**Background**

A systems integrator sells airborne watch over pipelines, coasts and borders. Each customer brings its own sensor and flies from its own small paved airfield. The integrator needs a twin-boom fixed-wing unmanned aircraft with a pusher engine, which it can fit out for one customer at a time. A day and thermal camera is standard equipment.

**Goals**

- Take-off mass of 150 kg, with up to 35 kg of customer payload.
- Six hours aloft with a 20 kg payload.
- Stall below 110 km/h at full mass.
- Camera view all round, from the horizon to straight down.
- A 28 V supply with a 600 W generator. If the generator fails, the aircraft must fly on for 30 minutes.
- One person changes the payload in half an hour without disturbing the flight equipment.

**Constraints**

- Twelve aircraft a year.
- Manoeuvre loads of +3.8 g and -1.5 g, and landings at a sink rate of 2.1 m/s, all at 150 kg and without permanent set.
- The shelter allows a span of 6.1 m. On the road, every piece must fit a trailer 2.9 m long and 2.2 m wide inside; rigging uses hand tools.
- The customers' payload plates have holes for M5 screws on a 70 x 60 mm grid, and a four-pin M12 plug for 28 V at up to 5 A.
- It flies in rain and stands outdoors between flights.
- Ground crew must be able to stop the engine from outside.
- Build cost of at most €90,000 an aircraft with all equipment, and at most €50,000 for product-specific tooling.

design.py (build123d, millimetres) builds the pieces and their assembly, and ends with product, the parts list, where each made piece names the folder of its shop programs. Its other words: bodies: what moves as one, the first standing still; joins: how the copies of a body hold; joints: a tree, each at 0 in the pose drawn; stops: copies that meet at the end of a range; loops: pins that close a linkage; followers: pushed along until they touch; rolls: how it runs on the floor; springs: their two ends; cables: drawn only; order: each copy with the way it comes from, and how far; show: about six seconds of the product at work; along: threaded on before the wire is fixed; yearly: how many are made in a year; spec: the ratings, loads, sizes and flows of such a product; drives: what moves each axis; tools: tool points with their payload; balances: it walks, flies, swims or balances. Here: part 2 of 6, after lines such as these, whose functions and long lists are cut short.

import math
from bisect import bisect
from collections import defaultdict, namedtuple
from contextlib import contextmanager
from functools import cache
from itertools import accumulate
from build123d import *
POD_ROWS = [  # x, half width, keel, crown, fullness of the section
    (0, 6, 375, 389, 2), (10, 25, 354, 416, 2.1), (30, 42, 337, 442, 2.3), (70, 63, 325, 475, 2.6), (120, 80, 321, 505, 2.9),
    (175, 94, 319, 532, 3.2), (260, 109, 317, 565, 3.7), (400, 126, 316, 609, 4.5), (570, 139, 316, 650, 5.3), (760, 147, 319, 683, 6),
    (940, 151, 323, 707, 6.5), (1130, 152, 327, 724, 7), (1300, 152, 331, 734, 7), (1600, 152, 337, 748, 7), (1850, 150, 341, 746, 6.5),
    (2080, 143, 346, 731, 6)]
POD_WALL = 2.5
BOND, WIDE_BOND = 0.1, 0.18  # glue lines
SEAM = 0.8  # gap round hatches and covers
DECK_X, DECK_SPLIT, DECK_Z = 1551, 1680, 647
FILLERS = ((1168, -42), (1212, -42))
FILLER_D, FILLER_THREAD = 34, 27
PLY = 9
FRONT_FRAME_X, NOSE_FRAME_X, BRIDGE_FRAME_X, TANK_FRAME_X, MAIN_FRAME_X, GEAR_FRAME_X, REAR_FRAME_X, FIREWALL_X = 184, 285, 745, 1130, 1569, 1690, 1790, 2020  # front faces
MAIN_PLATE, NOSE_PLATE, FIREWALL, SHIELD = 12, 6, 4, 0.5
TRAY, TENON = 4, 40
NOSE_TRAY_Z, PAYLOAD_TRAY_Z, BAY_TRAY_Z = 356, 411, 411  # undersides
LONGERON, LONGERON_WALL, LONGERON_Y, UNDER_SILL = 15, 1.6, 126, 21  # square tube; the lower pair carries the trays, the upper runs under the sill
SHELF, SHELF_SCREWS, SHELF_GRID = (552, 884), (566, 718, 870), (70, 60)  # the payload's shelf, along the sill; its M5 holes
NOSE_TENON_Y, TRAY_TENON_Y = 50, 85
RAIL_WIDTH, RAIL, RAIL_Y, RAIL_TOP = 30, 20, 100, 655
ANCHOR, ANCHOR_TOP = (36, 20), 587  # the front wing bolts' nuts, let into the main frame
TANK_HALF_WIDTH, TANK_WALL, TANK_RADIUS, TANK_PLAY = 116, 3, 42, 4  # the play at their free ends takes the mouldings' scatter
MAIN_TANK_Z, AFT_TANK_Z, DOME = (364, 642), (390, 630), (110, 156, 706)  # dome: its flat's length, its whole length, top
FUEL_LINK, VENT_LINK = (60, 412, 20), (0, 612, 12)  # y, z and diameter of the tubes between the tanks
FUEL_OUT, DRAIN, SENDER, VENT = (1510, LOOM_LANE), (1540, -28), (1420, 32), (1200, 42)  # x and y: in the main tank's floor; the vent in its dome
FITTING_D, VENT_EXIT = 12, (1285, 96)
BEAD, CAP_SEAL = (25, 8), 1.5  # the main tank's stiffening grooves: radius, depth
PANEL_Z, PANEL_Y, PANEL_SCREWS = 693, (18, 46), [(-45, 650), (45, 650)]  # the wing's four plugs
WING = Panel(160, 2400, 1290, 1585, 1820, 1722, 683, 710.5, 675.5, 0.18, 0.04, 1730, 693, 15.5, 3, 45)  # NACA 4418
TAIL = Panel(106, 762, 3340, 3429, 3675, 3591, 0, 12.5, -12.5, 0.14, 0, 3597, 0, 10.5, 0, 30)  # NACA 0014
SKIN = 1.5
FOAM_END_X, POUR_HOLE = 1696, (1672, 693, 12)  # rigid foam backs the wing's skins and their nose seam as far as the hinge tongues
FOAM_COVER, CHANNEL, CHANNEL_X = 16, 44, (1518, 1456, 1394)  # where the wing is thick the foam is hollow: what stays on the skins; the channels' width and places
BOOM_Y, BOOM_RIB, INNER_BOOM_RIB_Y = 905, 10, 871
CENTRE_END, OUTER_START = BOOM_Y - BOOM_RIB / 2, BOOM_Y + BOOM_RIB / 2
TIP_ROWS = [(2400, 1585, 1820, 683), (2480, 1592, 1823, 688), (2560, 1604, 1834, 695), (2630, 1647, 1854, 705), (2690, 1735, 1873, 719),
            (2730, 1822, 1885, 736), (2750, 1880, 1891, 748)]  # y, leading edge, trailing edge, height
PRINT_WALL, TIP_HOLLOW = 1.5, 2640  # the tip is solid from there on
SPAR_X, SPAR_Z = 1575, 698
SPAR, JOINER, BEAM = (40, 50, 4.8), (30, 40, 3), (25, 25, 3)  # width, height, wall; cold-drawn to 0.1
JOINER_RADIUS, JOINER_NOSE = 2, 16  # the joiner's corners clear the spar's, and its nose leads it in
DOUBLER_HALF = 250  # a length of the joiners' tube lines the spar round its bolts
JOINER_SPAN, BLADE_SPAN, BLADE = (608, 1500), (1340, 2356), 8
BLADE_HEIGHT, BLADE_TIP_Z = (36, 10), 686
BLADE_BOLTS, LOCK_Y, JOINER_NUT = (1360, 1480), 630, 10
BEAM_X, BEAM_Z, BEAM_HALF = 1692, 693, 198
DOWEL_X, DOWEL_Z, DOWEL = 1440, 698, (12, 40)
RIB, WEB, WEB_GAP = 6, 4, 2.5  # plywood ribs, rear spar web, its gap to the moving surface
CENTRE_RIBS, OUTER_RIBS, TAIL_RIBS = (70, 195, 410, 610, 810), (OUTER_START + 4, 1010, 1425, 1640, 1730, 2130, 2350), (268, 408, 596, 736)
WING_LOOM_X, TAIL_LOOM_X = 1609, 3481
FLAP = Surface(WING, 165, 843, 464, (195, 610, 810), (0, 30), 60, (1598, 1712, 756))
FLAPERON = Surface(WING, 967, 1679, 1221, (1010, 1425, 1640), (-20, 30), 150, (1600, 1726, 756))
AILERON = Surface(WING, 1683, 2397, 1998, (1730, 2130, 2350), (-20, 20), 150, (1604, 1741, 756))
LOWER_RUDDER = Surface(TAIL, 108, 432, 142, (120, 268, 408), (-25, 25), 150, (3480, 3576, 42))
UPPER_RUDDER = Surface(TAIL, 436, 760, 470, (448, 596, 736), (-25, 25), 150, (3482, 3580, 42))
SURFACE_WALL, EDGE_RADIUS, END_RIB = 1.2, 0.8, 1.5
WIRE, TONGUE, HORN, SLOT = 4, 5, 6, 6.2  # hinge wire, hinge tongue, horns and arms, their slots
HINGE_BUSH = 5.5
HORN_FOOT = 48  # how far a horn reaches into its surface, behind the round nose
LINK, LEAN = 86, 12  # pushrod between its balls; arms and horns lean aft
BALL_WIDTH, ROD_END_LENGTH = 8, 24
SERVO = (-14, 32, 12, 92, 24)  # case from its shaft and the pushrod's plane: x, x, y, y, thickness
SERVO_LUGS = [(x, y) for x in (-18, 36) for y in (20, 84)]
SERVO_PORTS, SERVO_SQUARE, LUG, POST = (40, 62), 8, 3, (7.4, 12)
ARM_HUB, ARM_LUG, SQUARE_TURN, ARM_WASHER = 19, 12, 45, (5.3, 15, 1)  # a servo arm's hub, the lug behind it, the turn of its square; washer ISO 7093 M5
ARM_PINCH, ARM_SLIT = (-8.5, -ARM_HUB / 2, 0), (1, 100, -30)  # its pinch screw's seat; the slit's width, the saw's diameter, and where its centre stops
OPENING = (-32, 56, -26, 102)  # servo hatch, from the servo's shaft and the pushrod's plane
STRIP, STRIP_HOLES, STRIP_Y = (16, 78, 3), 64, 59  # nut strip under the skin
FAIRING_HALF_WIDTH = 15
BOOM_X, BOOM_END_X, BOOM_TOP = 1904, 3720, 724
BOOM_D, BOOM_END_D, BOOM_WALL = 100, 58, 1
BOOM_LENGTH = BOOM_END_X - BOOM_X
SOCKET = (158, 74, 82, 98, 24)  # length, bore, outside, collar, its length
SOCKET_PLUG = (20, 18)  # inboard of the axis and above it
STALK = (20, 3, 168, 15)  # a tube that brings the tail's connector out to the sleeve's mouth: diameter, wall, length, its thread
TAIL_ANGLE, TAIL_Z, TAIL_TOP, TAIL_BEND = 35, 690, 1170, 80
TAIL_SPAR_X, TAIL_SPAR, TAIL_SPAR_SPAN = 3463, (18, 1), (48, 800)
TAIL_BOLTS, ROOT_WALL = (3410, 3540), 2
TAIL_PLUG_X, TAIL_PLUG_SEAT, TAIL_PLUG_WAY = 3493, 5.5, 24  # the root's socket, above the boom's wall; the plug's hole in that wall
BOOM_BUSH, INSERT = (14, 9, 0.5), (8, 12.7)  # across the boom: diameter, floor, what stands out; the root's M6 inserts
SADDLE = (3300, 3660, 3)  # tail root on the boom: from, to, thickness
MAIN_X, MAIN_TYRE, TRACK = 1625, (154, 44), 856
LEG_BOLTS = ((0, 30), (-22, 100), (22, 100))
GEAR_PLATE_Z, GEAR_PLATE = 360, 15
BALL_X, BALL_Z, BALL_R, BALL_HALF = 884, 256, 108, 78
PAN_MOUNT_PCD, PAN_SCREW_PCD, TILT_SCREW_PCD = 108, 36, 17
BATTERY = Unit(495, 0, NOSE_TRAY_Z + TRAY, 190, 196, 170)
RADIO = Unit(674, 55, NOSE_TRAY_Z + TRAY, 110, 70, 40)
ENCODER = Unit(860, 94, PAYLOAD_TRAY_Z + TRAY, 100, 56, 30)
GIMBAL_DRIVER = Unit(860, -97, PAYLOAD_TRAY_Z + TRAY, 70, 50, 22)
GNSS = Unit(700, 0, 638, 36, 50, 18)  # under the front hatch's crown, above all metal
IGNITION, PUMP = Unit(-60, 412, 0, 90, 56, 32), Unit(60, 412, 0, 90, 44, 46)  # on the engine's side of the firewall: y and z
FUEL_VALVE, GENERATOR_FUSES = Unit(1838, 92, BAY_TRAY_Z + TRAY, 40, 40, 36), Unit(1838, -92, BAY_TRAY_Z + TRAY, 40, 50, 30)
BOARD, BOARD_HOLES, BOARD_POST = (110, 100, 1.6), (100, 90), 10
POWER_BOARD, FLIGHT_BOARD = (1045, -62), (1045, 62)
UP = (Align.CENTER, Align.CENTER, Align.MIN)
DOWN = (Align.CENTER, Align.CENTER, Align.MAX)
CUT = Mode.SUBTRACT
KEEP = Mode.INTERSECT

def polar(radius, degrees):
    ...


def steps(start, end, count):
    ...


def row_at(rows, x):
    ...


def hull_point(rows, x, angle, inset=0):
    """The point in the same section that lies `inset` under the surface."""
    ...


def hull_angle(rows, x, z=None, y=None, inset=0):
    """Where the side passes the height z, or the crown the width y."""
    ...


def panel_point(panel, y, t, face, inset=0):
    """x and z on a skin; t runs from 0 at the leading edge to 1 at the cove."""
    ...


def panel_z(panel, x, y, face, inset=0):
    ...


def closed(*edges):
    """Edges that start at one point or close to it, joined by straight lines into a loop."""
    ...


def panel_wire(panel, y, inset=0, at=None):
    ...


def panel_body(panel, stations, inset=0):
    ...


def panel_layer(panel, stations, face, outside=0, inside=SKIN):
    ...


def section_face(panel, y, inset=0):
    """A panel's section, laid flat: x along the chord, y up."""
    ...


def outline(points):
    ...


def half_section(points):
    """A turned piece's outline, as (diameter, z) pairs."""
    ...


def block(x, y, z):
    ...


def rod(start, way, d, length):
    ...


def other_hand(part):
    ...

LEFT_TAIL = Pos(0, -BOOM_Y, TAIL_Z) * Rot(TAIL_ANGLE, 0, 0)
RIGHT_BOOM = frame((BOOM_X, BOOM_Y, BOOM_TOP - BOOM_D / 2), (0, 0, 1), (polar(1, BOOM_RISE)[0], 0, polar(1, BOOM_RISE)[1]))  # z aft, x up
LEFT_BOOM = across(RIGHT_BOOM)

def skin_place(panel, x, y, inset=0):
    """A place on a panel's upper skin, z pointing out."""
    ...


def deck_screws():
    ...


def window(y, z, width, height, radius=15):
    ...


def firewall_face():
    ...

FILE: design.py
def make_heat_shield():
    with BuildPart() as sheet:
        extrude(firewall_face(), amount=SHIELD, dir=(0, 0, 1))
        with Locations(unit_screws(IGNITION) + unit_screws(PUMP)):
            Hole(4.5 / 2)
    return sheet.part


def tray_face(start, end, z, tenon_y, tenons=(PLY, PLY), margin=4):
    """A tray between two frames, clear of the pod's sides, with two tenons at each end."""
    half = [min(hull_point(POD_ROWS, x, hull_angle(POD_ROWS, x, z, inset=POD_WALL), POD_WALL).Y - margin, LONGERON_Y + 4) for x in (start, end)]
    half = [round(h) for h in half]
    with BuildSketch(mode=Mode.PRIVATE) as face:
        Polygon((start, -half[0]), (end, -half[1]), (end, half[1]), (start, half[0]), align=None)
        for x, length in ((start - tenons[0] / 2 + 0.5, tenons[0]), (end + tenons[1] / 2 - 0.5, tenons[1])):
            with Locations((x, -tenon_y), (x, tenon_y)):
                Rectangle(length, TENON)
    return face.sketch


def unit_screws(unit, side=1):
    return [(unit.x + dx * (unit.length / 2 + 6), side * unit.y + dy * (unit.width / 2 - 7)) for dx in (-1, 1) for dy in (-1, 1)]


def board_posts(board):
    return [(board[0] + dx * BOARD_HOLES[0] / 2, board[1] + dy * BOARD_HOLES[1] / 2) for dx in (-1, 1) for dy in (-1, 1)]


def make_nose_tray():
    with BuildPart() as tray:
        with BuildSketch():
            add(tray_face(NOSE_FRAME_X + NOSE_PLATE, BRIDGE_FRAME_X, NOSE_TRAY_Z, NOSE_TENON_Y + 5, (NOSE_PLATE, PLY)))
            add(window(347, 0, 82, 110), mode=CUT)
            for y in (-38, 38):
                add(window(BATTERY.x, y, 160, 56), mode=CUT)
            for side in (-1, 1):
                add(window(RADIO.x, side * RADIO.y, 80, 44), mode=CUT)
            with Locations(unit_screws(BATTERY) + unit_screws(RADIO) + unit_screws(RADIO, -1)):
                Circle(4 / 2, mode=CUT)  # tapped M4
        extrude(amount=TRAY)
    return tray.part


def make_receiver_tray():
    """Tenoned into the bridge frame; the antenna's ground plane."""
    front = GNSS.x - GNSS.length / 2 - 14
    with BuildPart() as tray:
        with BuildSketch():
            add(window((front + BRIDGE_FRAME_X) / 2, 0, BRIDGE_FRAME_X - front, GNSS.width + 10, 3))
            with Locations((BRIDGE_FRAME_X + PLY / 2 - 0.5, 0)):
                Rectangle(PLY, TENON)
            with Locations(unit_screws(GNSS)):
                Circle(4 / 2, mode=CUT)  # tapped M4
        extrude(amount=TRAY)
    return tray.part


PAN_MOUNTS = [(BALL_X + polar(PAN_MOUNT_PCD / 2, a)[0], polar(PAN_MOUNT_PCD / 2, a)[1]) for a in (45, 135, 225, 315)]


def make_payload_tray():
    with BuildPart() as tray:
        with BuildSketch():
            add(tray_face(BRIDGE_FRAME_X + PLY, TANK_FRAME_X, PAYLOAD_TRAY_Z, TRAY_TENON_Y))
            with Locations((BALL_X, 0)):
                Circle(84 / 2, mode=CUT)
            add(window(1113, 0, 20, 104), mode=CUT)  # the loom goes down here
            for x, y in (POWER_BOARD, FLIGHT_BOARD):
                add(window(x, y, 70, 60), mode=CUT)
            with Locations(unit_screws(ENCODER) + unit_screws(GIMBAL_DRIVER) + PAN_MOUNTS):
                Circle(4 / 2, mode=CUT)  # tapped M4
            with Locations(board_posts(POWER_BOARD) + board_posts(FLIGHT_BOARD)):
                Circle(3 / 2, mode=CUT)  # tapped M3
        extrude(amount=TRAY)
    return tray.part


def make_bay_tray():
    with BuildPart() as tray:
        with BuildSketch():
            add(tray_face(REAR_FRAME_X + PLY, FIREWALL_X, BAY_TRAY_Z, TRAY_TENON_Y, (PLY, FIREWALL)))
            add(window(1822, 0, 28, 116, 6), mode=CUT)  # the loom comes up here
            for y in (-90, -30, 30, 90):
                add(window(1950, y, 96, 40), mode=CUT)
            with Locations(unit_screws(FUEL_VALVE) + unit_screws(GENERATOR_FUSES)):
                Circle(4 / 2, mode=CUT)  # tapped M4
            with Locations((1950, 0)):
                with GridLocations(*SHELF_GRID, 2, 3):
                    Circle(5 / 2, mode=CUT)  # tapped M5, for the aft share of the payload
            with Locations(BAY_SOCKET):
                Circle(16 / 2, mode=CUT)  # tapped M16 x 1.5 for its socket
            with Locations((FUEL_VALVE.x, FUEL_VALVE.y)):
                Circle(14 / 2, mode=CUT)  # the fuel hose goes down here
        extrude(amount=TRAY)
    return tray.part


SHELF_SOCKET, BAY_SOCKET = (SHELF[1] - 24, 90), (1884, 60)  # along the sill and y; x and y


def make_payload_shelf():
    """Screwed on the upper longerons, in the sill's coordinates. It takes the payload clear of the camera's and the autopilot's tray, and roofs the boards."""
    middle = sum(SHELF) / 2
    with BuildPart() as shelf:
        with BuildSketch():
            add(window(middle, 0, SHELF[1] - SHELF[0], 2 * LONGERON_Y + 14, 8))
            with Locations([(s, side * LONGERON_Y) for s in SHELF_SCREWS for side in (-1, 1)]):
                Circle(4.5 / 2, mode=CUT)
            with Locations((middle, 0)):
                with GridLocations(*SHELF_GRID, 4, 4):
                    Circle(5 / 2, mode=CUT)  # tapped M5
                with Locations((-SHELF_GRID[0], 0), (0, 0)):
                    with GridLocations(0, SHELF_GRID[1], 1, 3):
                        Circle(50 / 2, mode=CUT)
            with Locations(SHELF_SOCKET):
                Circle(16 / 2, mode=CUT)  # tapped M16 x 1.5 for the payload's socket
        extrude(amount=TRAY)
    return shelf.part


def make_gear_plate():
    with BuildPart() as plate:
        with BuildSketch():
            add(tray_face(MAIN_FRAME_X + MAIN_PLATE, GEAR_FRAME_X, GEAR_PLATE_Z, TRAY_TENON_Y, (MAIN_PLATE, PLY), 6))
            with Locations([(MAIN_X + dx, side * y) for dx, y in LEG_BOLTS for side in (-1, 1)]):
                Circle(8 / 2, mode=CUT)  # tapped M8
        extrude(amount=GEAR_PLATE)
    return plate.part


def make_wing_rail():
    with BuildPart() as rail:
        add(block((MAIN_FRAME_X - 8, REAR_FRAME_X + PLY), (-RAIL_WIDTH / 2, RAIL_WIDTH / 2), (-RAIL, 0)))
        with Locations((SPAR_X, 0)):
            Hole(8.5 / 2)
        with Locations((BEAM_X, 0)):
            Hole(8 / 2)  # tapped M8
    return rail.part


def make_bolt_anchor():
    with BuildPart() as bar:
        Box(MAIN_PLATE, *ANCHOR, align=DOWN)
        Hole(8 / 2)  # tapped M8
    return bar.part


def make_plug_panel():
    with BuildPart() as plate:
        with BuildSketch():
            add(window(0, PANEL_Z - 20, 126, 70, 6))
            with Locations([(side * y, PANEL_Z) for y in PANEL_Y for side in (-1, 1)]):
                Circle(16 / 2, mode=CUT)  # tapped M16 x 1.5 for M12 panel sockets
            with Locations(PANEL_SCREWS):
                Circle(4 / 2, mode=CUT)  # tapped M4
        extrude(amount=TRAY)
    return plate.part



MAIN_TANK_X, AFT_TANK_X = (TANK_FRAME_X + PLY + TANK_PLAY, MAIN_FRAME_X - BOND), (MAIN_FRAME_X + MAIN_PLATE + BOND, REAR_FRAME_X - TANK_PLAY)
TANK_FITTINGS = [(*FUEL_OUT, MAIN_TANK_Z[0], -1), (*DRAIN, MAIN_TANK_Z[0], -1), (*VENT, DOME[2], 1)]  # x, y, z, and the way out


def tank_body(main, inset=0):
    (start, end), (floor, top) = (MAIN_TANK_X, MAIN_TANK_Z) if main else (AFT_TANK_X, AFT_TANK_Z)
    side = [(start + inset, floor + inset), (end - inset, floor + inset)]
    if main:  # the roof rises to the fillers ahead of the wing, and falls to clear the wing rails
        side += [(end - inset, AFT_TANK_Z[1] - inset), (start + DOME[1] - inset / 2, top - inset), (start + DOME[0] - inset / 2, DOME[2] - inset), (start + inset, DOME[2] - inset)]
    else:
        side += [(end - inset, top - inset), (start + inset, top - inset)]
    with BuildPart(mode=Mode.PRIVATE) as tank:
        extrude(Plane.XZ * outline(side), amount=TANK_HALF_WIDTH - inset, both=True)
        ends = [e for e in tank.edges() if all(abs(v.X - side[0][0]) < 0.01 for v in e.vertices()) or all(abs(v.X - side[1][0]) < 0.01 for v in e.vertices())]
        fillet([e for e in tank.edges() if e not in ends], TANK_RADIUS - inset)
        fillet([e for face in (tank.faces().sort_by(Axis.X)[0], tank.faces().sort_by(Axis.X)[-1]) for e in face.edges()], 10 - inset)
        for x in steps(start, end, 3)[1:-1] * main:
            for side in (-1, 1):
                add(rod((x, side * (TANK_HALF_WIDTH + BEAD[0] - BEAD[1]), floor - 10), (0, 0, 1), 2 * (BEAD[0] + inset), 400), mode=CUT)
    return tank.part


def make_main_tank():
    with BuildPart() as tank:
        add(tank_body(True))
        add(tank_body(True, TANK_WALL), mode=CUT)
        for x, y in FILLERS:
            add(rod((x, y, DOME[2] - 15), (0, 0, 1), FILLER_D + 0.3, 30), mode=CUT)
        for y, z, d in (FUEL_LINK, VENT_LINK):
            add(rod((MAIN_TANK_X[1] - 8, y, z), (1, 0, 0), d + 0.2, 12), mode=CUT)
        for x, y, z, way in TANK_FITTINGS:
            add(rod((x, y, z + way), (0, 0, -way), FITTING_D + 0.2, TANK_WALL + 2), mode=CUT)
    return tank.part


def make_aft_tank():
    with BuildPart() as tank:
        add(tank_body(False))
        add(tank_body(False, TANK_WALL), mode=CUT)
        for y, z, d in (FUEL_LINK, VENT_LINK):
            add(rod((AFT_TANK_X[0] - 8, y, z), (1, 0, 0), d + 0.2, 16), mode=CUT)
    return tank.part


def make_tank_link():
    """Joins the tanks low down; the aft one drains through it into the main one."""
    return tube(FUEL_LINK[2], 1.5, 30)


def make_vent_link():
    """Joins the tanks under their roofs, so that the aft one fills and drains."""
    return tube(VENT_LINK[2], 1.5, 30)


def make_filler_neck():
    with BuildPart() as neck:
        revolve(half_section([(FILLER_THREAD, 3), (FILLER_D + 7, 3), (FILLER_D + 8, 2.5), (FILLER_D + 8, 0), (FILLER_D, 0), (FILLER_D, -33), (FILLER_D - 2, -34), (FILLER_THREAD, -34)]), Axis.Z)
    return neck.part


def make_filler_cap():
    with BuildPart() as cap:
        revolve(half_section([(0, 8), (24, 8), (28, 6), (33, 6), (34, 5.5), (34, 0), (24, 0), (24, -3), (FILLER_THREAD, -3), (FILLER_THREAD, -11), (25, -12), (0, -12)]), Axis.Z)  # M27 x 1.5
    return cap.part


# ======== Wing and tail panels. Handed wing pieces are drawn for the right side, handed tail pieces for the left

CENTRE_STATIONS = (-CENTRE_END, -WING.y0, WING.y0, CENTRE_END)
OUTER_STATIONS = (OUTER_START, WING.y1)
TAIL_STATIONS = (TAIL.y0, TAIL.y1)
WING_BOLTS = [(x, y) for x in (SPAR_X, BEAM_X) for y in (-RAIL_Y, RAIL_Y)]


def web_x(panel):
    """The rear spar web's front face."""
    return panel.hinge - panel.nose - WEB_GAP - WEB


def opening(surface, side=1, grow=0):
    """The servo hatch's outline, seen square to the panel."""
    x = surface.panel.hinge - LINK
    return window(x + (OPENING[0] + OPENING[1]) / 2, side * (surface.rod + (OPENING[2] + OPENING[3]) / 2), OPENING[1] - OPENING[0] + 2 * grow, OPENING[3] - OPENING[2] + 2 * grow, 6 + grow)


def skin(panel, stations, face, openings=(), holes=()):
    with BuildPart() as shell:
        add(panel_layer(panel, stations, face))
        add(block((0, panel.cut - BOND), (stations[0] + BOND, stations[-1] - BOND), sorted((panel.z + face * WIDE_BOND / 2, panel.z + face * 90))), mode=KEEP)
        for sketch in openings:
            extrude(sketch, amount=900, both=True, mode=CUT)
        for hole in holes:
            add(hole, mode=CUT)
    return shell.part


def drain(panel, x, y):
    """Lets the water out of a servo bay, at its lowest corner."""
    return rod((x, y, panel.z), (0, 0, -1), 6, 60)


def make_centre_upper_skin():
    holes = [rod((x, y, WING.z), (0, 0, 1), 20, 90) for x, y in WING_BOLTS] + [place * rod((0, 0, -8), (0, 0, 1), 4.5, 12) for place in deck_screws()]
    return skin(WING, CENTRE_STATIONS, 1, [opening(FLAP), opening(FLAP, -1)], holes)


def make_centre_lower_skin():
    holes = [rod((x, y, 640), (0, 0, 1), 21, 60) for x, y in WING_BOLTS] + [rod((SPAR_X, y, 640), (0, 0, 1), 14, 60) for y in (-LOCK_Y, LOCK_Y)]
    return skin(WING, CENTRE_STATIONS, -1, holes=holes + [drain(WING, WING_LOOM_X, side * (FLAP.rod + OPENING[2])) for side in (-1, 1)])


def make_right_upper_skin():
    return skin(WING, OUTER_STATIONS, 1, [opening(FLAPERON), opening(AILERON)])


def make_right_lower_skin():
    return skin(WING, OUTER_STATIONS, -1, holes=[drain(WING, WING_LOOM_X, surface.rod + OPENING[2]) for surface in (FLAPERON, AILERON)])


def make_left_upper_skin():
    return other_hand(make_right_upper_skin())


def make_left_lower_skin():
    return other_hand(make_right_lower_skin())


def make_left_tail_outer_skin():
    return skin(TAIL, TAIL_STATIONS, 1, [opening(LOWER_RUDDER), opening(UPPER_RUDDER)])


def make_left_tail_inner_skin():
    return skin(TAIL, TAIL_STATIONS, -1, holes=[drain(TAIL, TAIL_LOOM_X, y + 12) for y in (TAIL.y0, TAIL_RIBS[1])])


def make_right_tail_outer_skin():
    return other_hand(make_left_tail_outer_skin())


def make_right_tail_inner_skin():
    return other_hand(make_left_tail_inner_skin())


# ---- Spars and ribs

def box_tube(size, start, end):
    width, height, wall = size
    with BuildPart(mode=Mode.PRIVATE) as tube:
        with BuildSketch(Plane.XZ.offset(-start)):
            Rectangle(width, height)
            Rectangle(width - 2 * wall, height - 2 * wall, mode=CUT)
        extrude(amount=start - end)
        if size is JOINER:
            fillet(tube.edges().filter_by(Axis.Y).filter_by(lambda edge: abs(edge.center().X) > width / 2 - 0.1), JOINER_RADIUS)
    return tube.part


def make_centre_spar():
    with BuildPart() as spar:
        add(box_tube(SPAR, -OUTER_START, OUTER_START))
        with Locations((0, -RAIL_Y), (0, RAIL_Y)):
            Hole(14.1 / 2)
        for y in (-LOCK_Y, LOCK_Y):
            add(rod((0, y, 0), (0, 0, -1), 6.6, 30), mode=CUT)
    return spar.part


def make_spar_doubler():
    with BuildPart() as doubler:
        add(box_tube(JOINER, -DOUBLER_HALF, DOUBLER_HALF))
        with Locations((0, -RAIL_Y), (0, RAIL_Y)):
            Hole(14.1 / 2)
    return doubler.part


def make_rear_beam():
    with BuildPart() as beam:
        add(box_tube(BEAM, -BEAM_HALF, BEAM_HALF))
        with Locations((0, -RAIL_Y), (0, RAIL_Y)):
            Hole(14.1 / 2)
        for y in (*PANEL_Y, *[-y for y in PANEL_Y]):
            add(rod((-BEAM[0], y, 0), (1, 0, 0), 8, 2 * BEAM[0]), mode=CUT)  # the wing's four cables
    return beam.part


def make_joiner():
    with BuildPart() as joiner:
        add(box_tube(JOINER, *JOINER_SPAN))
        with Locations((0, LOCK_Y)):
            Hole(6.6 / 2)
        for y in BLADE_BOLTS:
            add(rod((0, y, 0), (1, 0, 0), 8.2, 20), mode=CUT)
            add(rod((0, y, 0), (-1, 0, 0), 14.5, 20), mode=CUT)  # the screw's head goes in here
    return joiner.part


def make_joiner_nose():
    width, height, wall = JOINER
    with BuildPart() as nose:
        for z, inset in ((0, 0.3), (JOINER_NOSE, 4)):
            with BuildSketch(Plane.XY.offset(z)):
                RectangleRounded(width - 2 * inset, height - 2 * inset, JOINER_RADIUS)
        loft()
        Box(width - 2 * (wall + BOND), height - 2 * (wall + BOND), 6, align=DOWN)
        Box(width - 13, height - 13, 4 * JOINER_NOSE, mode=CUT)
    return nose.part


def make_joiner_nut():
    """Lies in the joiner's end; the lock screw draws the joiner down on the spar's lower wall."""
    with BuildPart() as plate:
        with BuildSketch():
            RectangleRounded(JOINER[0] - 2 * JOINER[2] - 0.4, 30, 3)
            Circle(6 / 2, mode=CUT)  # tapped M6
        extrude(amount=JOINER_NUT)
    return plate.part


def blade_section(y):
    """The middle and the height of the outer spar at y."""
    t = max(y - JOINER_SPAN[1], 0) / (BLADE_SPAN[1] - JOINER_SPAN[1])
    return SPAR_Z + (BLADE_TIP_Z - SPAR_Z) * t, BLADE_HEIGHT[0] + (BLADE_HEIGHT[1] - BLADE_HEIGHT[0]) * t


def make_outer_spar():
    stations = (BLADE_SPAN[0], JOINER_SPAN[1], BLADE_SPAN[1])
    with BuildPart() as blade:
        with BuildSketch():
            Polygon(*[(y, blade_section(y)[0] + face * blade_section(y)[1] / 2) for face in (-1, 1) for y in stations[::-face]], align=None)
            with Locations([(y, SPAR_Z) for y in BLADE_BOLTS]):
                Circle(8 / 2, mode=CUT)  # tapped M8
        extrude(amount=BLADE / 2, both=True)
    return blade.part


def wing_bush(foot, length):
    with BuildPart() as bush:
        revolve(half_section([(8.5, -foot), (19, -foot), (20, 0.5 - foot), (20, 0), (14, 0), (14, length - 0.5), (13, length), (8.5, length)]), Axis.Z)
    return bush.part


def make_front_wing_bush():
    return wing_bush(SPAR_Z - SPAR[1] / 2 - RAIL_TOP, SPAR[1])


def make_rear_wing_bush():
    return wing_bush(BEAM_Z - BEAM[1] / 2 - RAIL_TOP, BEAM[1])


def square_hole(x, z, size):
    return window(x, z, size[0] + 0.3, size[1] + 0.3, 0.1)


def rib(panel, y, holes):
    """A rib, cut to the skins' inside at its narrower face, with lightening holes ahead of the spar."""
    spar = SPAR_X - SPAR[0] / 2 if panel is WING else TAIL_SPAR_X - TAIL_SPAR[0] / 2
    with BuildPart() as plate:
        with BuildSketch():
            add(section_face(panel, y + RIB / 2, SKIN + (BOND if panel is WING else WIDE_BOND)))
            with Locations((web_x(panel) + 50, panel.z)):
                Rectangle(100, 200, mode=CUT)
            add(holes, mode=CUT)
            x = spar - 12
            while True:
                top, bottom = (panel_z(panel, x - 40, y, face, SKIN + 9) for face in (1, -1))
                if top - bottom < 12 or x - 50 < panel_point(panel, y, 0, 1)[0] + 18 or y == OUTER_RIBS[0] and x - 50 < DOWEL_X + 14:
                    break
                add(window(x - 25, (top + bottom) / 2, 50, top - bottom), mode=CUT)
                x -= 62
        extrude(amount=RIB / 2, both=True)
    return plate.part


def wing_rib(y):
    holes = [window(WING_LOOM_X + 12, WING.hinge_z + 3, 34, 16)]
    if y < BOOM_Y:
        holes = [square_hole(SPAR_X, SPAR_Z, SPAR), window(WING_LOOM_X + 22, WING.hinge_z + 3, 56, 22)]
        holes += [square_hole(BEAM_X, BEAM_Z, BEAM)] * (y < BEAM_HALF)
    elif y < BLADE_SPAN[0]:
        holes += [square_hole(SPAR_X, SPAR_Z, JOINER)]
    elif y < JOINER_SPAN[1]:
        holes += [square_hole(SPAR_X, SPAR_Z, JOINER), square_hole(SPAR_X + (JOINER[0] + BLADE) / 2, SPAR_Z, (BLADE, BLADE_HEIGHT[0]))]
    else:
        middle, height = blade_section(y - RIB / 2)
        holes = [square_hole(SPAR_X + (JOINER[0] + BLADE) / 2, middle, (BLADE, height)), *([window(WING_LOOM_X + 40, WING.hinge_z, 50, 16)] if y == OUTER_RIBS[-1] else holes)]
    if y == OUTER_RIBS[0]:
        holes = [holes[1], window(WING_LOOM_X + 26, WING.hinge_z + 3, 40, 26), window(DOWEL_X, DOWEL_Z, DOWEL[0] + 0.2, DOWEL[0] + 0.2)]
    if y in OUTER_RIBS[1:-1]:
        holes += [Pos(*POUR_HOLE[:2]) * Face(Wire.make_circle(POUR_HOLE[2] / 2))]
    return rib(WING, y, holes)


def between_skins(x, y, width, cover):
    top, bottom = (panel_z(WING, x - 15, y, face, SKIN + cover) for face in (1, -1))
    return window(x, (top + bottom) / 2, width, top - bottom)


def foam_channel(x, stations):
    """Left by an air hose that lies in the ribs' lightening holes during the pour."""
    return Solid.make_loft([(Plane.XZ.offset(-y) * between_skins(x, y, CHANNEL, FOAM_COVER)).wire() for y in stations], True)


def foam_bays(stations, ribs, neck):
    """The skins' inside from the first rib to the last; it runs on through a hole in each rib between."""
    with BuildPart(mode=Mode.PRIVATE) as foam:
        add(panel_body(WING, stations, SKIN + BOND))
        add(block((0, FOAM_END_X), (ribs[0], ribs[-1]), (600, 800)), mode=KEEP)
        gaps = {y: block((0, WING.te), (y - RIB / 2 - BOND, y + RIB / 2 + BOND), (600, 800)) for y in ribs}
        add([gap.cut(spanwise(neck(y), y - RIB, y + RIB)) if y in ribs[1:-1] else gap for y, gap in gaps.items()], mode=CUT)
    return foam.part


def spanwise(sketch, start, end):
    return extrude(Plane.XZ.offset(-start) * sketch, amount=end - start, dir=(0, 1, 0), mode=Mode.PRIVATE)


def servo_bay(surface):
    return block((WING_LOOM_X - 9, WING.te), (surface.rod + OPENING[2] - 6, surface.rod + OPENING[3] + 6), (600, 800))


def make_centre_foam():
    """Poured with the wing in its jig. Mandrels keep the loom's way, the servo bays and the room round the bolts free."""
    end, root = CENTRE_RIBS[-1], CENTRE_RIBS[1]
    free = [spanwise(window(WING_LOOM_X + 22, WING.hinge_z + 3, 56, 22), root, end), servo_bay(FLAP), rod((SPAR_X, LOCK_Y, SPAR_Z), (0, 0, -1), 16, 60)]
    with BuildPart() as foam:
        add(foam_bays(CENTRE_STATIONS, sorted(side * y for y in CENTRE_RIBS for side in (-1, 1)), lambda y: between_skins(CHANNEL_X[0], y, CHANNEL + 5, 10)))
        add([foam_channel(x, (-reach, -WING.y0, WING.y0, reach)) for x, reach in zip(CHANNEL_X, (end, end, CENTRE_RIBS[2]))], mode=CUT)
        add(spanwise(square_hole(SPAR_X, SPAR_Z, SPAR), -end, end), mode=CUT)
        add(block((DECK_X - 14, WING.te), (-root, root), (600, 800)), mode=CUT)
        add([*free, *[room.mirror(Plane.XZ) for room in free]], mode=CUT)
    return foam.part


@cache
def make_right_wing_foam():
    first, second, *_, last = OUTER_RIBS
    blade = [(y, blade_section(y)[0] + face * (blade_section(y)[1] / 2 + 0.2)) for face in (-1, 1) for y in (BLADE_SPAN[0] - 0.2, JOINER_SPAN[1], BLADE_SPAN[1])[::-face]]
    with BuildPart() as foam:
        add(foam_bays(OUTER_STATIONS, OUTER_RIBS, lambda y: window(*POUR_HOLE[:2], POUR_HOLE[2] - 2, POUR_HOLE[2] - 2)))
        add(foam_channel(CHANNEL_X[0], (first, OUTER_RIBS[2])), mode=CUT)
        add(spanwise(square_hole(SPAR_X, SPAR_Z, JOINER), first, JOINER_SPAN[1] + 0.2), mode=CUT)
        extrude(Plane.YZ.offset(SPAR_X + JOINER[0] / 2 - 0.2) * outline(blade), amount=BLADE + 1.4, dir=(1, 0, 0), mode=CUT)
        add(spanwise(window(WING_LOOM_X + 12, WING.hinge_z + 3, 34, 16), second, AILERON.rod), mode=CUT)
        add(spanwise(window(WING_LOOM_X + 20, WING.hinge_z + 3, 54, 26), first, second), mode=CUT)
        add([servo_bay(FLAPERON), servo_bay(AILERON), rod((DOWEL_X, first, DOWEL_Z), (0, 1, 0), DOWEL[0] + 0.4, DOWEL[1] / 2)], mode=CUT)
    return foam.part


def make_left_wing_foam():
    return other_hand(make_right_wing_foam())


def tail_rib(y):
    with BuildSketch(mode=Mode.PRIVATE) as holes:
        with Locations((TAIL_SPAR_X, 0)):
            Circle(TAIL_SPAR[0] / 2 + 0.15)
        add(window(TAIL_LOOM_X + 22, 0, 52, 12))
    return rib(TAIL, y, holes.sketch)


def make_centre_rib_1():
    return wing_rib(CENTRE_RIBS[0])


def make_centre_rib_2():
    return wing_rib(CENTRE_RIBS[1])


def make_centre_rib_3():
    return wing_rib(CENTRE_RIBS[2])


def make_centre_rib_4():
    return wing_rib(CENTRE_RIBS[3])


def make_centre_rib_5():
    return wing_rib(CENTRE_RIBS[4])


def make_outer_rib_1():
    return wing_rib(OUTER_RIBS[0])


def make_outer_rib_2():
    return wing_rib(OUTER_RIBS[1])


def make_outer_rib_3():
    return wing_rib(OUTER_RIBS[2])


def make_outer_rib_4():
    return wing_rib(OUTER_RIBS[3])


def make_outer_rib_5():
    return wing_rib(OUTER_RIBS[4])


def make_outer_rib_6():
    return wing_rib(OUTER_RIBS[5])


def make_outer_rib_7():
    return wing_rib(OUTER_RIBS[6])


def make_tail_rib_1():
    return tail_rib(TAIL_RIBS[0])


def make_tail_rib_2():
    return tail_rib(TAIL_RIBS[1])


def make_tail_rib_3():
    return tail_rib(TAIL_RIBS[2])


def make_tail_rib_4():
    return tail_rib(TAIL_RIBS[3])


def tongue_y(hinge):
    """A hinge tongue lies against the outboard face of its rib."""
    return hinge + (RIB + TONGUE) / 2


def tongue_height(panel):
    return round(panel.nose * 0.9)


def rear_web(panel, start, end, tongues, ways=()):
    x = web_x(panel) + WEB
    top, bottom = (face * min(face * panel_z(panel, at, y, face, SKIN + BOND) for y in (abs(start), end) for at in (x - WEB, x)) for face in (1, -1))
    with BuildPart() as web:
        with BuildSketch():
            Polygon((start, bottom), (end, bottom), (end, top), (start, top), align=None)
            for y in tongues:
                add(square_hole(y, panel.hinge_z, (TONGUE, tongue_height(panel))), mode=CUT)
            for y, width in ways:
                add(window(y, panel.hinge_z, width, 16), mode=CUT)
        extrude(amount=WEB / 2, both=True)
    return web.part


def make_centre_web():
    end = INNER_BOOM_RIB_Y - RIB / 2
    return rear_web(WING, -end, end, [side * tongue_y(y) for y in FLAP.hinges for side in (-1, 1)], [(side * sum(PANEL_Y) / 2, 44) for side in (-1, 1)])


def make_outer_web():
    return rear_web(WING, OUTER_START, WING.y1, [tongue_y(y) for y in FLAPERON.hinges + AILERON.hinges])


def make_tail_web():
    return rear_web(TAIL, *TAIL_STATIONS, [tongue_y(y) for y in LOWER_RUDDER.hinges + UPPER_RUDDER.hinges])


def make_tail_spar():
    with BuildPart() as tube:
        Cylinder(TAIL_SPAR[0] / 2, TAIL_SPAR_SPAN[1] - TAIL_SPAR_SPAN[0], align=UP)
        Hole(TAIL_SPAR[0] / 2 - TAIL_SPAR[1])
    return tube.part


def hinge_tongue(panel):
    """Bonded along a rib and through the rear web; its eye has a dry bush for the hinge wire."""
    height, web = tongue_height(panel), web_x(panel) - panel.hinge
    with BuildPart() as tongue:
        with BuildSketch():
            Circle(height / 2)
            with Locations((web - 10, 0)):
                Rectangle(10 - web, height, align=(Align.MIN, Align.CENTER))
            with Locations((web - 5, 0)):
                Rectangle(10, height + 5)  # shoulder on the web's front face
            Circle(HINGE_BUSH / 2, mode=CUT)  # H7
        extrude(amount=TONGUE / 2, both=True)
    return tongue.part


def make_wing_hinge():
    return hinge_tongue(WING)


def make_tail_hinge():
    return hinge_tongue(TAIL)



def wedge_angle(panel):
    return math.degrees(math.asin((panel.nose - EDGE_RADIUS) / (panel.te - panel.hinge - EDGE_RADIUS)))


def wedge(panel, inset=0):
    """A control surface's section about its hinge: a round nose and two straight faces."""
    angle, nose = wedge_angle(panel), panel.nose - inset
    edge = max(EDGE_RADIUS, inset * 0.6)
    reach = (nose - edge) / math.sin(math.radians(angle))
    front, rear = polar(nose, 90 - angle), polar(edge, 90 - angle)
    with BuildSketch(mode=Mode.PRIVATE) as section:
        with BuildLine():
            ThreePointArc(front, (-nose, 0), (front[0], -front[1]))
            Line((front[0], -front[1]), (reach + rear[0], -rear[1]))
            ThreePointArc((reach + rear[0], -rear[1]), (reach + edge, 0), (reach + rear[0], rear[1]))
            Line((reach + rear[0], rear[1]), front)
        make_face()
    return section.sketch


def surface_section(panel):
    with BuildSketch(mode=Mode.PRIVATE) as cells:
        add(wedge(panel, SURFACE_WALL))
        Rectangle(SURFACE_WALL, 2 * panel.nose, mode=CUT)
        Circle(WIRE / 2 + 0.1 + SURFACE_WALL, mode=CUT)
    with BuildSketch(mode=Mode.PRIVATE) as section:
        add(wedge(panel))
        add(cells.sketch, mode=CUT)
        Circle(WIRE / 2 + 0.1, mode=CUT)
    return Rot(0, 0, -wedge_angle(panel)) * section.sketch


def surface_slots(surface):
    """Each slot's place along the surface, and how far behind the hinge its round end is centred."""
    return ([(tongue_y(y) - surface.start, tongue_height(surface.panel) / 2 + 3) for y in surface.hinges]
            + [(surface.rod + (BALL_WIDTH + HORN) / 2 - surface.start, surface.panel.nose + 12)])


def control_surface(surface):
    with BuildPart() as profile:
        extrude(Plane.XZ.offset(-END_RIB) * surface_section(surface.panel), amount=surface.end - surface.start - 2 * END_RIB, dir=(0, 1, 0))
        for y, reach in surface_slots(surface):
            with BuildSketch():
                SlotCenterPoint(((reach - 30) / 2, y), (reach, y), SLOT)
            extrude(amount=30, both=True, mode=CUT)
    return profile.part


def make_flap():
    return control_surface(FLAP)


def make_flaperon():
    return control_surface(FLAPERON)


def make_aileron():
    return control_surface(AILERON)


def make_ruddervator():
    return control_surface(LOWER_RUDDER)


def end_rib(panel):
    with BuildPart() as plate:
        with BuildSketch():
            add(wedge(panel))
            Circle(WIRE / 2 + 0.1, mode=CUT)
        extrude(amount=END_RIB / 2, both=True)
    return plate.part


def make_wing_end_rib():
    return end_rib(WING)


def make_tail_end_rib():
    return end_rib(TAIL)


def hinge_wire(surface):
    with BuildPart() as wire:
        Cylinder(WIRE / 2, surface.end - surface.start, align=UP)
    return wire.part


def make_flap_wire():
    return hinge_wire(FLAP)


def make_flaperon_wire():
    return hinge_wire(FLAPERON)


def make_aileron_wire():
    return hinge_wire(AILERON)


def make_ruddervator_wire():
    return hinge_wire(LOWER_RUDDER)


def horn(panel):
    """Bonded into its slot, and by its foot between the surface's walls; a set screw from below holds the hinge wire, which draws out for service. Its neck leans back to clear the skin."""
    tip, nose = polar(panel.arm, 90 - LEAN), panel.nose
    with BuildPart() as plate:
        with BuildSketch():
            add(wedge(panel, SURFACE_WALL + BOND), rotation=-panel.droop)  # its foot
            Rectangle(2 * (nose + HORN_FOOT), 2 * nose, mode=KEEP)
            Polygon((0, 0), (nose + 7, 0), (nose + 7, nose * 0.7), (tip[0] + 5.8, tip[1]), (tip[0] - 5.8, tip[1]), (tip[0] / 3, nose), (0, nose * 0.55), align=None)
            with Locations(tip):
                Circle(6)
                Circle(4 / 2, mode=CUT)  # tapped M4
            Circle((WIRE + 0.1) / 2, mode=CUT)
        extrude(amount=HORN / 2, both=True)
        add(rod((0, 0, 0), (0, -1, 0), 3, nose), mode=CUT)  # tapped M3
    return plate.part


def make_wing_horn():
    return horn(WING)


def make_tail_horn():
    return horn(TAIL)

def lever(length, square, hub, lug=0, turn=0):
    """An arm with a square hole for its shaft and an M4 thread for the ball end."""
    with BuildPart() as arm:
        with BuildSketch():
            Circle(hub / 2)
            if lug:
                Rectangle(lug, hub, align=(Align.MAX, Align.CENTER))
            Polygon((0, -8), (length, -5.5), (length, 5.5), (0, 8), align=None)
            with Locations((length, 0)):
                Circle(6)
                Circle(4 / 2, mode=CUT)
            RectangleRounded(square + 0.1, square + 0.1, 0.4, turn, mode=CUT)
        extrude(amount=HORN / 2, both=True)
    return arm.part


def arm_blank(length):
    return lever(length, SERVO_SQUARE, ARM_HUB, ARM_LUG, SQUARE_TURN)


def servo_arm(length):
    """Slit through two corners of its square, so that the pinch screw draws all four flats onto the shaft."""
    width, saw, centre = ARM_SLIT
    with BuildPart() as arm:
        add(arm_blank(length))
        add(rod(ARM_PINCH, (0, 1, 0), 3, ARM_HUB), mode=CUT)  # tapped M3
        add(rod(ARM_PINCH, (0, 1, 0), 3.4, ARM_HUB / 2), mode=CUT)
        add(rod((centre, -width / 2, 0), (0, 1, 0), saw, width), mode=CUT)
    return arm.part


def make_long_arm():
    return servo_arm(WING.arm)


def make_short_arm():
    return servo_arm(TAIL.arm)


def make_nut_strip():
    with BuildPart() as strip:
        with BuildSketch(Plane.XY.offset(-STRIP[2])):
            RectangleRounded(STRIP[0], STRIP[1], 2)
            with Locations((4, -STRIP_HOLES / 2), (4, STRIP_HOLES / 2)):
                Circle(3 / 2, mode=CUT)  # tapped M3
        extrude(amount=STRIP[2])
    return strip.part


def strip_places(surface):
    """The nut strips under the hatch's front and rear edge, each half under the skin."""
    x, y = surface.panel.hinge - LINK, surface.rod + STRIP_Y
    return [skin_place(surface.panel, x + OPENING[k] + way, y, SKIN + 0.2) * Rot(0, 0, 180 * k) for k, way in ((0, 1), (1, -1))]


def hatch_screw_places(surface):
    return [place * Pos(4, y, SKIN + 0.7) for place in strip_places(surface) for y in (-STRIP_HOLES / 2, STRIP_HOLES / 2)]


def fairing_body(surface, inset):
    """The blister over arm and pushrod: a rounded nose, then a straight tunnel that is open aft."""
    nose, end, top = surface.fairing
    base, y = surface.panel.hinge_z, surface.rod + 2
    shoulder = panel_z(surface.panel, nose, surface.rod, 1) - 3
    ramp = 50 if surface.panel is WING else 36

    def arch(x, f):
        half, crown = (FAIRING_HALF_WIDTH - inset) * (0.35 + 0.65 * f), shoulder + (top - shoulder) * f - inset
        spring = crown - half
        return Wire([Edge.make_line((x, y - half, base - 8), (x, y - half, spring)), Edge.make_three_point_arc((x, y - half, spring), (x, y, crown), (x, y + half, spring)),
                     Edge.make_line((x, y + half, spring), (x, y + half, base - 8)), Edge.make_line((x, y + half, base - 8), (x, y - half, base - 8))])

    front = Solid.make_loft([arch(nose + inset + (ramp - inset) * (1 - polar(1, a)[0]), polar(1, a)[1]) for a in (8, 22, 36, 50, 63, 77, 90)])
    return front.fuse(Solid.extrude(Face(arch(nose + ramp, 1)), (end + 25 + inset - nose - ramp, 0, 0)))


@cache
def servo_hatch(surface):
    """A hatch in the upper skin, with the linkage's fairing on top and the servo's four posts below."""
    panel, (_, end, top) = surface.panel, surface.fairing
    x, z = panel.hinge - LINK, panel.hinge_z
    stations = (surface.rod + OPENING[2] - 5, surface.rod + OPENING[3] + 5)
    foot = panel.top + 3.5
    with BuildPart(mode=Mode.PRIVATE) as blister:
        add(fairing_body(surface, 0))
        add(panel_body(panel, stations, -0.3), mode=CUT)
        extrude(Plane.XZ * outline([(end - 1, top + 3), (end + 17, foot), (panel.cut - 14, foot), (panel.cut - 14, z - 20), (end + 60, z - 20), (end + 60, top + 3)]), amount=3000, both=True, mode=CUT)
        add(block((x - 60, x + 200), stations, (z - 30, z + 2)), mode=CUT)
    with BuildPart(mode=Mode.PRIVATE) as cradle:  # each pair of posts is braced by a web over the servo's case
        for dx, dy in SERVO_LUGS:
            extrude(Plane.XY.offset(z + LUG / 2) * window(x + dx, surface.rod + dy, *POST, 2), amount=60)
        for (front, dy), (rear, _) in zip(SERVO_LUGS[:2], SERVO_LUGS[2:]):
            add(block((x + front, x + rear), (surface.rod + dy - 2, surface.rod + dy + 2), (z + SERVO[4] / 2 + 0.3, z + 60)))
        add(panel_body(panel, stations, 1), mode=KEEP)
    with BuildPart() as lid:
        add(panel_layer(panel, stations, 1, -0.5, SKIN + 0.04))
        extrude(opening(surface, grow=-SEAM), amount=900, both=True, mode=KEEP)
        add(blister.part)
        add(fairing_body(surface, PRINT_WALL), mode=CUT)
        add(cradle.part)
        for dx, dy in SERVO_LUGS:
            add(rod((x + dx, surface.rod + dy, z + LUG / 2), (0, 0, 1), 2.3, 9.5), mode=CUT)  # pilot for a tapping screw
        for place in hatch_screw_places(surface):
            add(place * Solid.make_cone(3.4 / 2, 7.7 / 2, 2.15, Plane.XY.offset(-1.66)), mode=CUT)
            add(place * rod((0, 0, -5), (0, 0, 1), 3.4, 6), mode=CUT)
        if end > panel.hinge:  # the fairing covers the horn: a way in for its screw
            tip = polar(panel.arm, 90 - LEAN)
            add(rod((panel.hinge + tip[0], surface.rod, z + tip[1]), (0, -1, 0), 8.5, 20), mode=CUT)
    return lid.part


def make_right_flap_hatch():
    return servo_hatch(FLAP)


def make_left_flap_hatch():
    return other_hand(make_right_flap_hatch())


def make_right_flaperon_hatch():
    return servo_hatch(FLAPERON)


def make_left_flaperon_hatch():
    return other_hand(make_right_flaperon_hatch())


def make_right_aileron_hatch():
    return servo_hatch(AILERON)


def make_left_aileron_hatch():
    return other_hand(make_right_aileron_hatch())


def make_left_lower_rudder_hatch():
    return servo_hatch(LOWER_RUDDER)


def make_right_lower_rudder_hatch():
    return other_hand(make_left_lower_rudder_hatch())


def make_left_upper_rudder_hatch():
    return servo_hatch(UPPER_RUDDER)


def make_right_upper_rudder_hatch():
    return other_hand(make_left_upper_rudder_hatch())



def whole_section(panel, y, inset=0):
    """Points round a panel's section with its trailing edge, as shares of the chord: upper face aft, then lower face aft."""
    le = panel_point(panel, y, 0, 1)[0]
    chord, edge = panel.te - le, panel.hinge_z - polar(panel.te - panel.hinge, panel.droop)[1]
    faces = []
    for face in (1, -1):
        points = [panel_point(panel, y, t, face, inset) for t in steps(0, 1, 10)]
        x, z = points[-1]
        end = (panel.te - inset * 7, edge + face * 0.6)
        faces.append([((px - le) / chord, (pz - panel.z) / chord) for px, pz in points + [(x + (end[0] - x) * t, z + (end[1] - z) * t) for t in (1 / 3, 2 / 3, 1)]])
    return faces


def foil_wire(faces, le, chord, place, thin=1):
    return closed(*[Edge.make_spline([(place * Pos(le + u * chord, 0, v * chord * thin)).position for u, v in points], parameters=list(range(14))) for points in faces])


def tip_body(stations, inset):
    wires = []
    for y in stations:
        le, te, z = row_at(TIP_ROWS, y)
        thin = 1 - 0.3 * (y - WING.y1) / (TIP_ROWS[-1][0] - WING.y1)
        thin = max(thin, 14 / (te - le))  # the point keeps a printable thickness
        wires.append(foil_wire(whole_section(WING, WING.y1, inset * (WING.te - WING.le1) / (te - le) / thin), le, te - le, Pos(0, y, z), thin))
    return Solid.make_loft(wires)


def spigot(panel, start, end, ahead_of):
    """A collar that is bonded inside the skins, ahead of the rear web."""
    return Solid.make_loft([panel_wire(panel, end, SKIN + (BOND / 2 if panel is WING else WIDE_BOND), y) for y in (start, end)], True) & block((0, ahead_of), (start - 1, end + 1), (panel.z - 90, panel.z + 90))


@cache
def make_right_tip():
    y = WING.y1
    with BuildPart() as tip:
        add(tip_body(steps(y, TIP_HOLLOW, 6), 0))
        add(tip_body((TIP_HOLLOW, 2665, 2692, 2715, 2735, TIP_ROWS[-1][0]), 0))
        add(tip_body(steps(y + 4, TIP_HOLLOW - 4, 6), PRINT_WALL + 0.3), mode=CUT)
        add(spigot(WING, y - 25, y + 1, web_x(WING) - 1))
        add(Solid.make_loft([panel_wire(WING, y + 8, SKIN + 3, at) for at in (y - 30, y + 8)], True) & block((0, web_x(WING) - 4), (y - 40, y + 10), (600, 800)), mode=CUT)
    return tip.part


def make_left_tip():
    return other_hand(make_right_tip())


def tail_le(s):
    return panel_point(TAIL, s, 0, 1)[0]


def boom_cone(start, end, grow=0):
    """The left boom's outside between two stations, in the tail panel's coordinates."""
    radius = lambda x: (BOOM_D + (BOOM_END_D - BOOM_D) * (x - BOOM_X) / BOOM_LENGTH) / 2 + grow
    return LEFT_TAIL.inverse() * LEFT_BOOM * Solid.make_cone(radius(start), radius(end), end - start, Plane.XY.offset(start - BOOM_X))


def boom_wall_place(x, inset=0):
    """On the left boom's wall where the tail panel leaves it, z pointing up the panel."""
    radius = (BOOM_D + (BOOM_END_D - BOOM_D) * (x - BOOM_X) / BOOM_LENGTH) / 2 - inset
    return LEFT_BOOM * Rot(0, 0, TAIL_ANGLE - 90) * Pos(radius, 0, x - BOOM_X) * Rot(0, 90, 0)


@cache
def make_left_tail_root():
    start, end, thick = SADDLE
    foil = lambda s, inset=0: foil_wire(whole_section(TAIL, TAIL.y0, inset), tail_le(s), TAIL.te - tail_le(s), Pos(0, s, 0))
    *bolts, plug = [LEFT_TAIL.inverse() * boom_wall_place(x) for x in (*TAIL_BOLTS, TAIL_PLUG_X)]
    with BuildPart(mode=Mode.PRIVATE) as room:  # leaves a floor on the boom, a web with the spar's socket, and a boss for each insert
        add(Solid.make_loft([foil(22, ROOT_WALL), foil(TAIL.y0 - 4, ROOT_WALL)], True))
        add(boom_cone(start - 10, TAIL.te + 10, thick + 0.5), mode=CUT)
        add(block((TAIL_SPAR_X - 2, TAIL_SPAR_X + 2), (0, 120), (-40, 40)), mode=CUT)
        add(rod((TAIL_SPAR_X, 0, 0), (0, 1, 0), TAIL_SPAR[0] + 7, 120), mode=CUT)
        add([*[place * rod((0, 0, -3), (0, 0, 1), 2 * INSERT[0] + 2, 25) for place in bolts], plug * rod((0, 0, -3), (0, 0, 1), 26, 19)], mode=CUT)
    with BuildPart() as root:
        add(boom_cone(start, end, thick))
        with BuildSketch(Plane.YZ.offset(start - 1), mode=Mode.PRIVATE) as wrap:
            Polygon((0, 0), polar(80, -72), polar(110, -20), polar(110, 20), polar(80, 62), align=None)
        extrude(wrap.sketch, amount=end - start + 2, dir=(1, 0, 0), mode=KEEP)
        add(Solid.make_loft([foil(20), foil(TAIL.y0)], True))
        add(boom_cone(start - 10, TAIL.te + 10, 0.2), mode=CUT)
        add(spigot(TAIL, TAIL.y0 - 2, TAIL.y0 + 7, TAIL_LOOM_X - 12 + 2))
        add(room.part, mode=CUT)
        for x0, x1 in ((3370, TAIL_SPAR_X - 16), (TAIL_LOOM_X - 3, 3560)):
            add(Plane.XZ.offset(-130) * extrude(window((x0 + x1) / 2, 0, x1 - x0, 22, 9), amount=40, mode=Mode.PRIVATE), mode=CUT)  # lets the powder out, and the cable through
        add(plug * rod((0, 0, -3), (0, 0, 1), 16.2, 22), mode=CUT)  # the tail's socket
        add(plug * rod((0, 0, -3), (0, 0, 1), 20, TAIL_PLUG_SEAT + 3), mode=CUT)
        add(rod((TAIL.hinge, 0, 0), (0, 1, 0), WIRE + 1, TAIL.y0 + 1), mode=CUT)  # the hinge wires' way out
        add(rod((TAIL_SPAR_X, TAIL_SPAR_SPAN[0], 0), (0, 1, 0), TAIL_SPAR[0] + 0.3, 90), mode=CUT)
        for place in bolts:
            add(place * rod((0, 0, -3), (0, 0, 1), INSERT[0], INSERT[1] + 6), mode=CUT)
            add(place * rod((0, 0, -3), (0, 0, 1), BOOM_BUSH[0] + 1, BOOM_BUSH[2] + 3), mode=CUT)
    return root.part


def make_right_tail_root():
    return other_hand(make_left_tail_root())


TOP_CORNER = (TAIL_TOP - TAIL_Z) / polar(1, TAIL_ANGLE)[1]  # along the panel, to where it meets the flat top
TOP_HALF = BOOM_Y - polar(TOP_CORNER, TAIL_ANGLE)[0]
TOP_PINS = (3490, 3570)


@cache
def make_left_tail_top():
    """Half of the flat top with its rounded corner, in the tail panel's coordinates."""
    tangent = TAIL_BEND * math.tan(math.radians(TAIL_ANGLE / 2))
    corner = [Pos(0, TOP_CORNER - tangent, -TAIL_BEND) * Rot(-a, 0, 0) * Pos(0, 0, TAIL_BEND) for a in steps(0, TAIL_ANGLE, 4)]
    middle, le = corner[-1] * Pos(0, TOP_HALF - tangent, 0), tail_le(TOP_CORNER - tangent)

    def body(inset, first, last):
        foil = lambda place, le: foil_wire(whole_section(TAIL, TAIL.y1, inset), le, TAIL.te - le, place)
        return Solid.make_loft([foil(first, tail_le(first.position.Y)), foil(corner[0], le)], True).fuse(
            Solid.make_loft([foil(place, le) for place in corner]), Solid.make_loft([foil(corner[-1], le), foil(last, le)], True))

    with BuildPart() as top:
        add(body(0, Pos(0, TAIL.y1, 0), middle))
        add(body(PRINT_WALL, Pos(0, TAIL_SPAR_SPAN[1] + 4, 0), middle * Pos(0, -4, 0)).cut(*[middle * rod((x, 0, 0), (0, -1, 0), 16, 24) for x in TOP_PINS]), mode=CUT)
        behind_spar = [foil_wire(whole_section(TAIL, TAIL.y1, PRINT_WALL), tail_le(s), TAIL.te - tail_le(s), Pos(0, s, 0)) for s in (TAIL.y1 + 3, TAIL_SPAR_SPAN[1] + 1)]
        add(Solid.make_loft(behind_spar, True) & block((TAIL_SPAR_X + 14, TAIL.te), (TAIL.y1, TAIL.y1 + 60), (-30, 30)), mode=CUT)
        add(spigot(TAIL, TAIL.y1 - 12, TAIL.y1 + 1, web_x(TAIL) - 12))
        add(rod((TAIL_SPAR_X, TAIL.y1 - 20, 0), (0, 1, 0), TAIL_SPAR[0] + 0.3, TAIL_SPAR_SPAN[1] - TAIL.y1 + 20.3), mode=CUT)
        add(Plane.XZ.offset(-TAIL_SPAR_SPAN[1] - 10) * extrude(window(3520, 0, 76, 18, 6), amount=80, mode=Mode.PRIVATE), mode=CUT)  # lets the powder out
        for x in TOP_PINS:
            add(middle * rod((x, 1, 0), (0, -1, 0), 10.2, 21.2), mode=CUT)
    return top.part


def make_right_tail_top():
    return other_hand(make_left_tail_top())


# ======== Booms. A boom's pieces have z aft along its axis and x up, from the boom's front end

def on_boom(z, up):
    point = (RIGHT_BOOM * Pos(up, 0, z)).position
    return point.X, point.Z


SOCKET_FACE = -2  # the ferrule's shoulder lies between socket and boom
SOCKET_FRONT = SOCKET_FACE - SOCKET[0]
CROSS_BOLT_Z = SOCKET_FACE - SOCKET[4] / 2
OUTER_PLUG = (WING_LOOM_X + 26, WING.hinge_z + 3)


def make_boom_rib():
    """Closes the centre wing and holds the boom's socket in a fork."""
    reach, radius = SOCKET_FACE - SOCKET[4] - 12, SOCKET[2] / 2 + 0.1
    with BuildPart() as plate:
        with BuildSketch():
            add(section_face(WING, BOOM_Y))
            Polygon((1500, 675), (1545, 634), (1620, 624), on_boom(reach, -radius - 8), on_boom(reach, -radius), on_boom(SOCKET_FRONT - BOND, -radius), on_boom(SOCKET_FRONT - BOND, radius),
                    on_boom(reach, radius), on_boom(reach, radius + 8), (1715, 724), (1660, 712), align=None)
            add(square_hole(SPAR_X, SPAR_Z, SPAR), mode=CUT)
            add(window(1503, 700, 70, 44), mode=CUT)
            add(window(1670, 656, 100, 34), mode=CUT)
            for at, d in (((DOWEL_X, DOWEL_Z), DOWEL[0] + 0.1), (OUTER_PLUG, 16), ((WING.hinge, WING.hinge_z), 6)):  # the plug's hole is tapped M16 x 1.5
                with Locations(at):
                    Circle(d / 2, mode=CUT)
        extrude(amount=BOOM_RIB / 2, both=True)
    return plate.part


def make_inner_boom_rib():
    """Welded to the socket's front beside the boom rib; the pair takes the tail's side load to the spar."""
    front = SOCKET_FRONT - BOND / 2
    with BuildPart() as plate:
        with BuildSketch():
            add(section_face(WING, INNER_BOOM_RIB_Y + RIB / 2, SKIN + BOND))
            Polygon((WING.cut - 4, 679), (WING.cut + 2, 679), on_boom(front, -17), on_boom(front, 24), (WING.cut + 2, 705), (WING.cut - 4, 705), align=None)
            with Locations((SPAR_X - 140, WING.z)):
                Rectangle(200, 200, mode=CUT)
            add(square_hole(SPAR_X, SPAR_Z, SPAR), mode=CUT)
            add(window(*OUTER_PLUG, 48, 22), mode=CUT)
            with Locations((WING.hinge, WING.hinge_z)):
                Circle(6 / 2, mode=CUT)
        extrude(amount=RIB / 2, both=True)
    return plate.part


def make_boom_socket():
    length, bore, outside, collar, wide = SOCKET
    with BuildPart() as socket:
        revolve(half_section([(bore, SOCKET_FRONT), (outside, SOCKET_FRONT), (outside, SOCKET_FACE - wide), (collar, SOCKET_FACE - wide), (collar, SOCKET_FACE),
                              (bore + 2, SOCKET_FACE), (bore, SOCKET_FACE - 1)]), Axis.Z)
        add(rod((0, 0, CROSS_BOLT_Z), (-1, 0, 0), 8.2, 60), mode=CUT)
        add(rod((0, 0, CROSS_BOLT_Z), (1, 0, 0), 8, 60), mode=CUT)  # tapped M8
    return socket.part


def make_socket_plate():
    with BuildPart() as plate:
        Cylinder(SOCKET[1] / 2 - 0.1, TRAY, align=UP)
        with Locations((math.hypot(*SOCKET_PLUG) - 3, 0)):
            Hole((STALK[0] + 0.3) / 2)
    return plate.part


def make_plug_stalk():
    d, wall, length, deep = STALK
    with BuildPart() as stalk:
        revolve(half_section([(d - 2 * wall, -TRAY), (d, -TRAY), (d, length), (16, length), (16, length - deep), (d - 2 * wall, length - deep)]), Axis.Z)  # tapped M16 x 1.5
    return stalk.part


def boom_bore(z):
    return BOOM_D + (BOOM_END_D - BOOM_D) * z / BOOM_LENGTH - 2 * BOOM_WALL


def make_boom_ferrule():
    front, spigot_d, lap = SOCKET_FRONT + TRAY + 4, SOCKET[1] - 0.2, 60
    with BuildPart() as ferrule:
        revolve(half_section([(70, front), (spigot_d - 2, front), (spigot_d, front + 2), (spigot_d, SOCKET_FACE), (BOOM_D - 0.5, SOCKET_FACE), (BOOM_D - 0.5, 0),
                              (round(boom_bore(0) - 0.6, 1), 0), (round(boom_bore(lap) - 0.6, 1), lap), (90, lap), (90, 8), (70, 4)]), Axis.Z)
        add(rod((-50, 0, CROSS_BOLT_Z), (1, 0, 0), 8.2, 100), mode=CUT)
    return ferrule.part


def make_boom():
    with BuildPart() as boom:
        revolve(half_section([(BOOM_D, 0), (BOOM_END_D, BOOM_LENGTH), (boom_bore(BOOM_LENGTH), BOOM_LENGTH), (boom_bore(0), 0)]), Axis.Z)
        for x in TAIL_BOLTS:
            add(rod((-60, 0, x - BOOM_X), (1, 0, 0), BOOM_BUSH[0] + 0.2, 120), mode=CUT)
        add(rod((0, 0, TAIL_PLUG_X - BOOM_X), (1, 0, 0), TAIL_PLUG_WAY, 60), mode=CUT)
    return boom.part


def boom_bush(x):
    """Welded through both walls of the boom. It guides a screw of the tail to a flat seat, and bears on the insert."""
    d, floor, proud = BOOM_BUSH
    length = round(boom_bore(x - BOOM_X) + 2 * BOOM_WALL + proud, 1)
    return ring([(6.6, 0), (d - 1, 0), (d, 0.5), (d, length), (11, length), (11, floor), (6.6, floor)])


def make_front_boom_bush():
    return boom_bush(TAIL_BOLTS[0])


def make_rear_boom_bush():
    return boom_bush(TAIL_BOLTS[1])


def make_boom_cap():
    bore = round(boom_bore(BOOM_LENGTH) - 0.6, 1)
    with BuildPart() as cap:
        Cylinder(BOOM_END_D / 2 + 0.4, 44, align=UP)
        fillet(cap.edges().sort_by(Axis.Z)[-1], 16)
        with BuildPart(mode=Mode.PRIVATE) as skid:
            add(rod((0, 0, 21), (-1, 0, 0), 36, 50))
            fillet(skid.edges().sort_by(Axis.X)[0], 10)
        add(skid.part)
        revolve(half_section([(0, 0), (bore, 0), (bore, -24), (bore - 2, -25), (0, -25)]), Axis.Z)
        revolve(half_section([(0, 41), (32, 41), (bore - 3.6, 30), (bore - 3.6, -26), (0, -26)]), Axis.Z, mode=CUT)
        add(rod((-39, -30, 21), (0, 1, 0), 8, 60), mode=CUT)  # for the tail stand's pin
    return cap.part
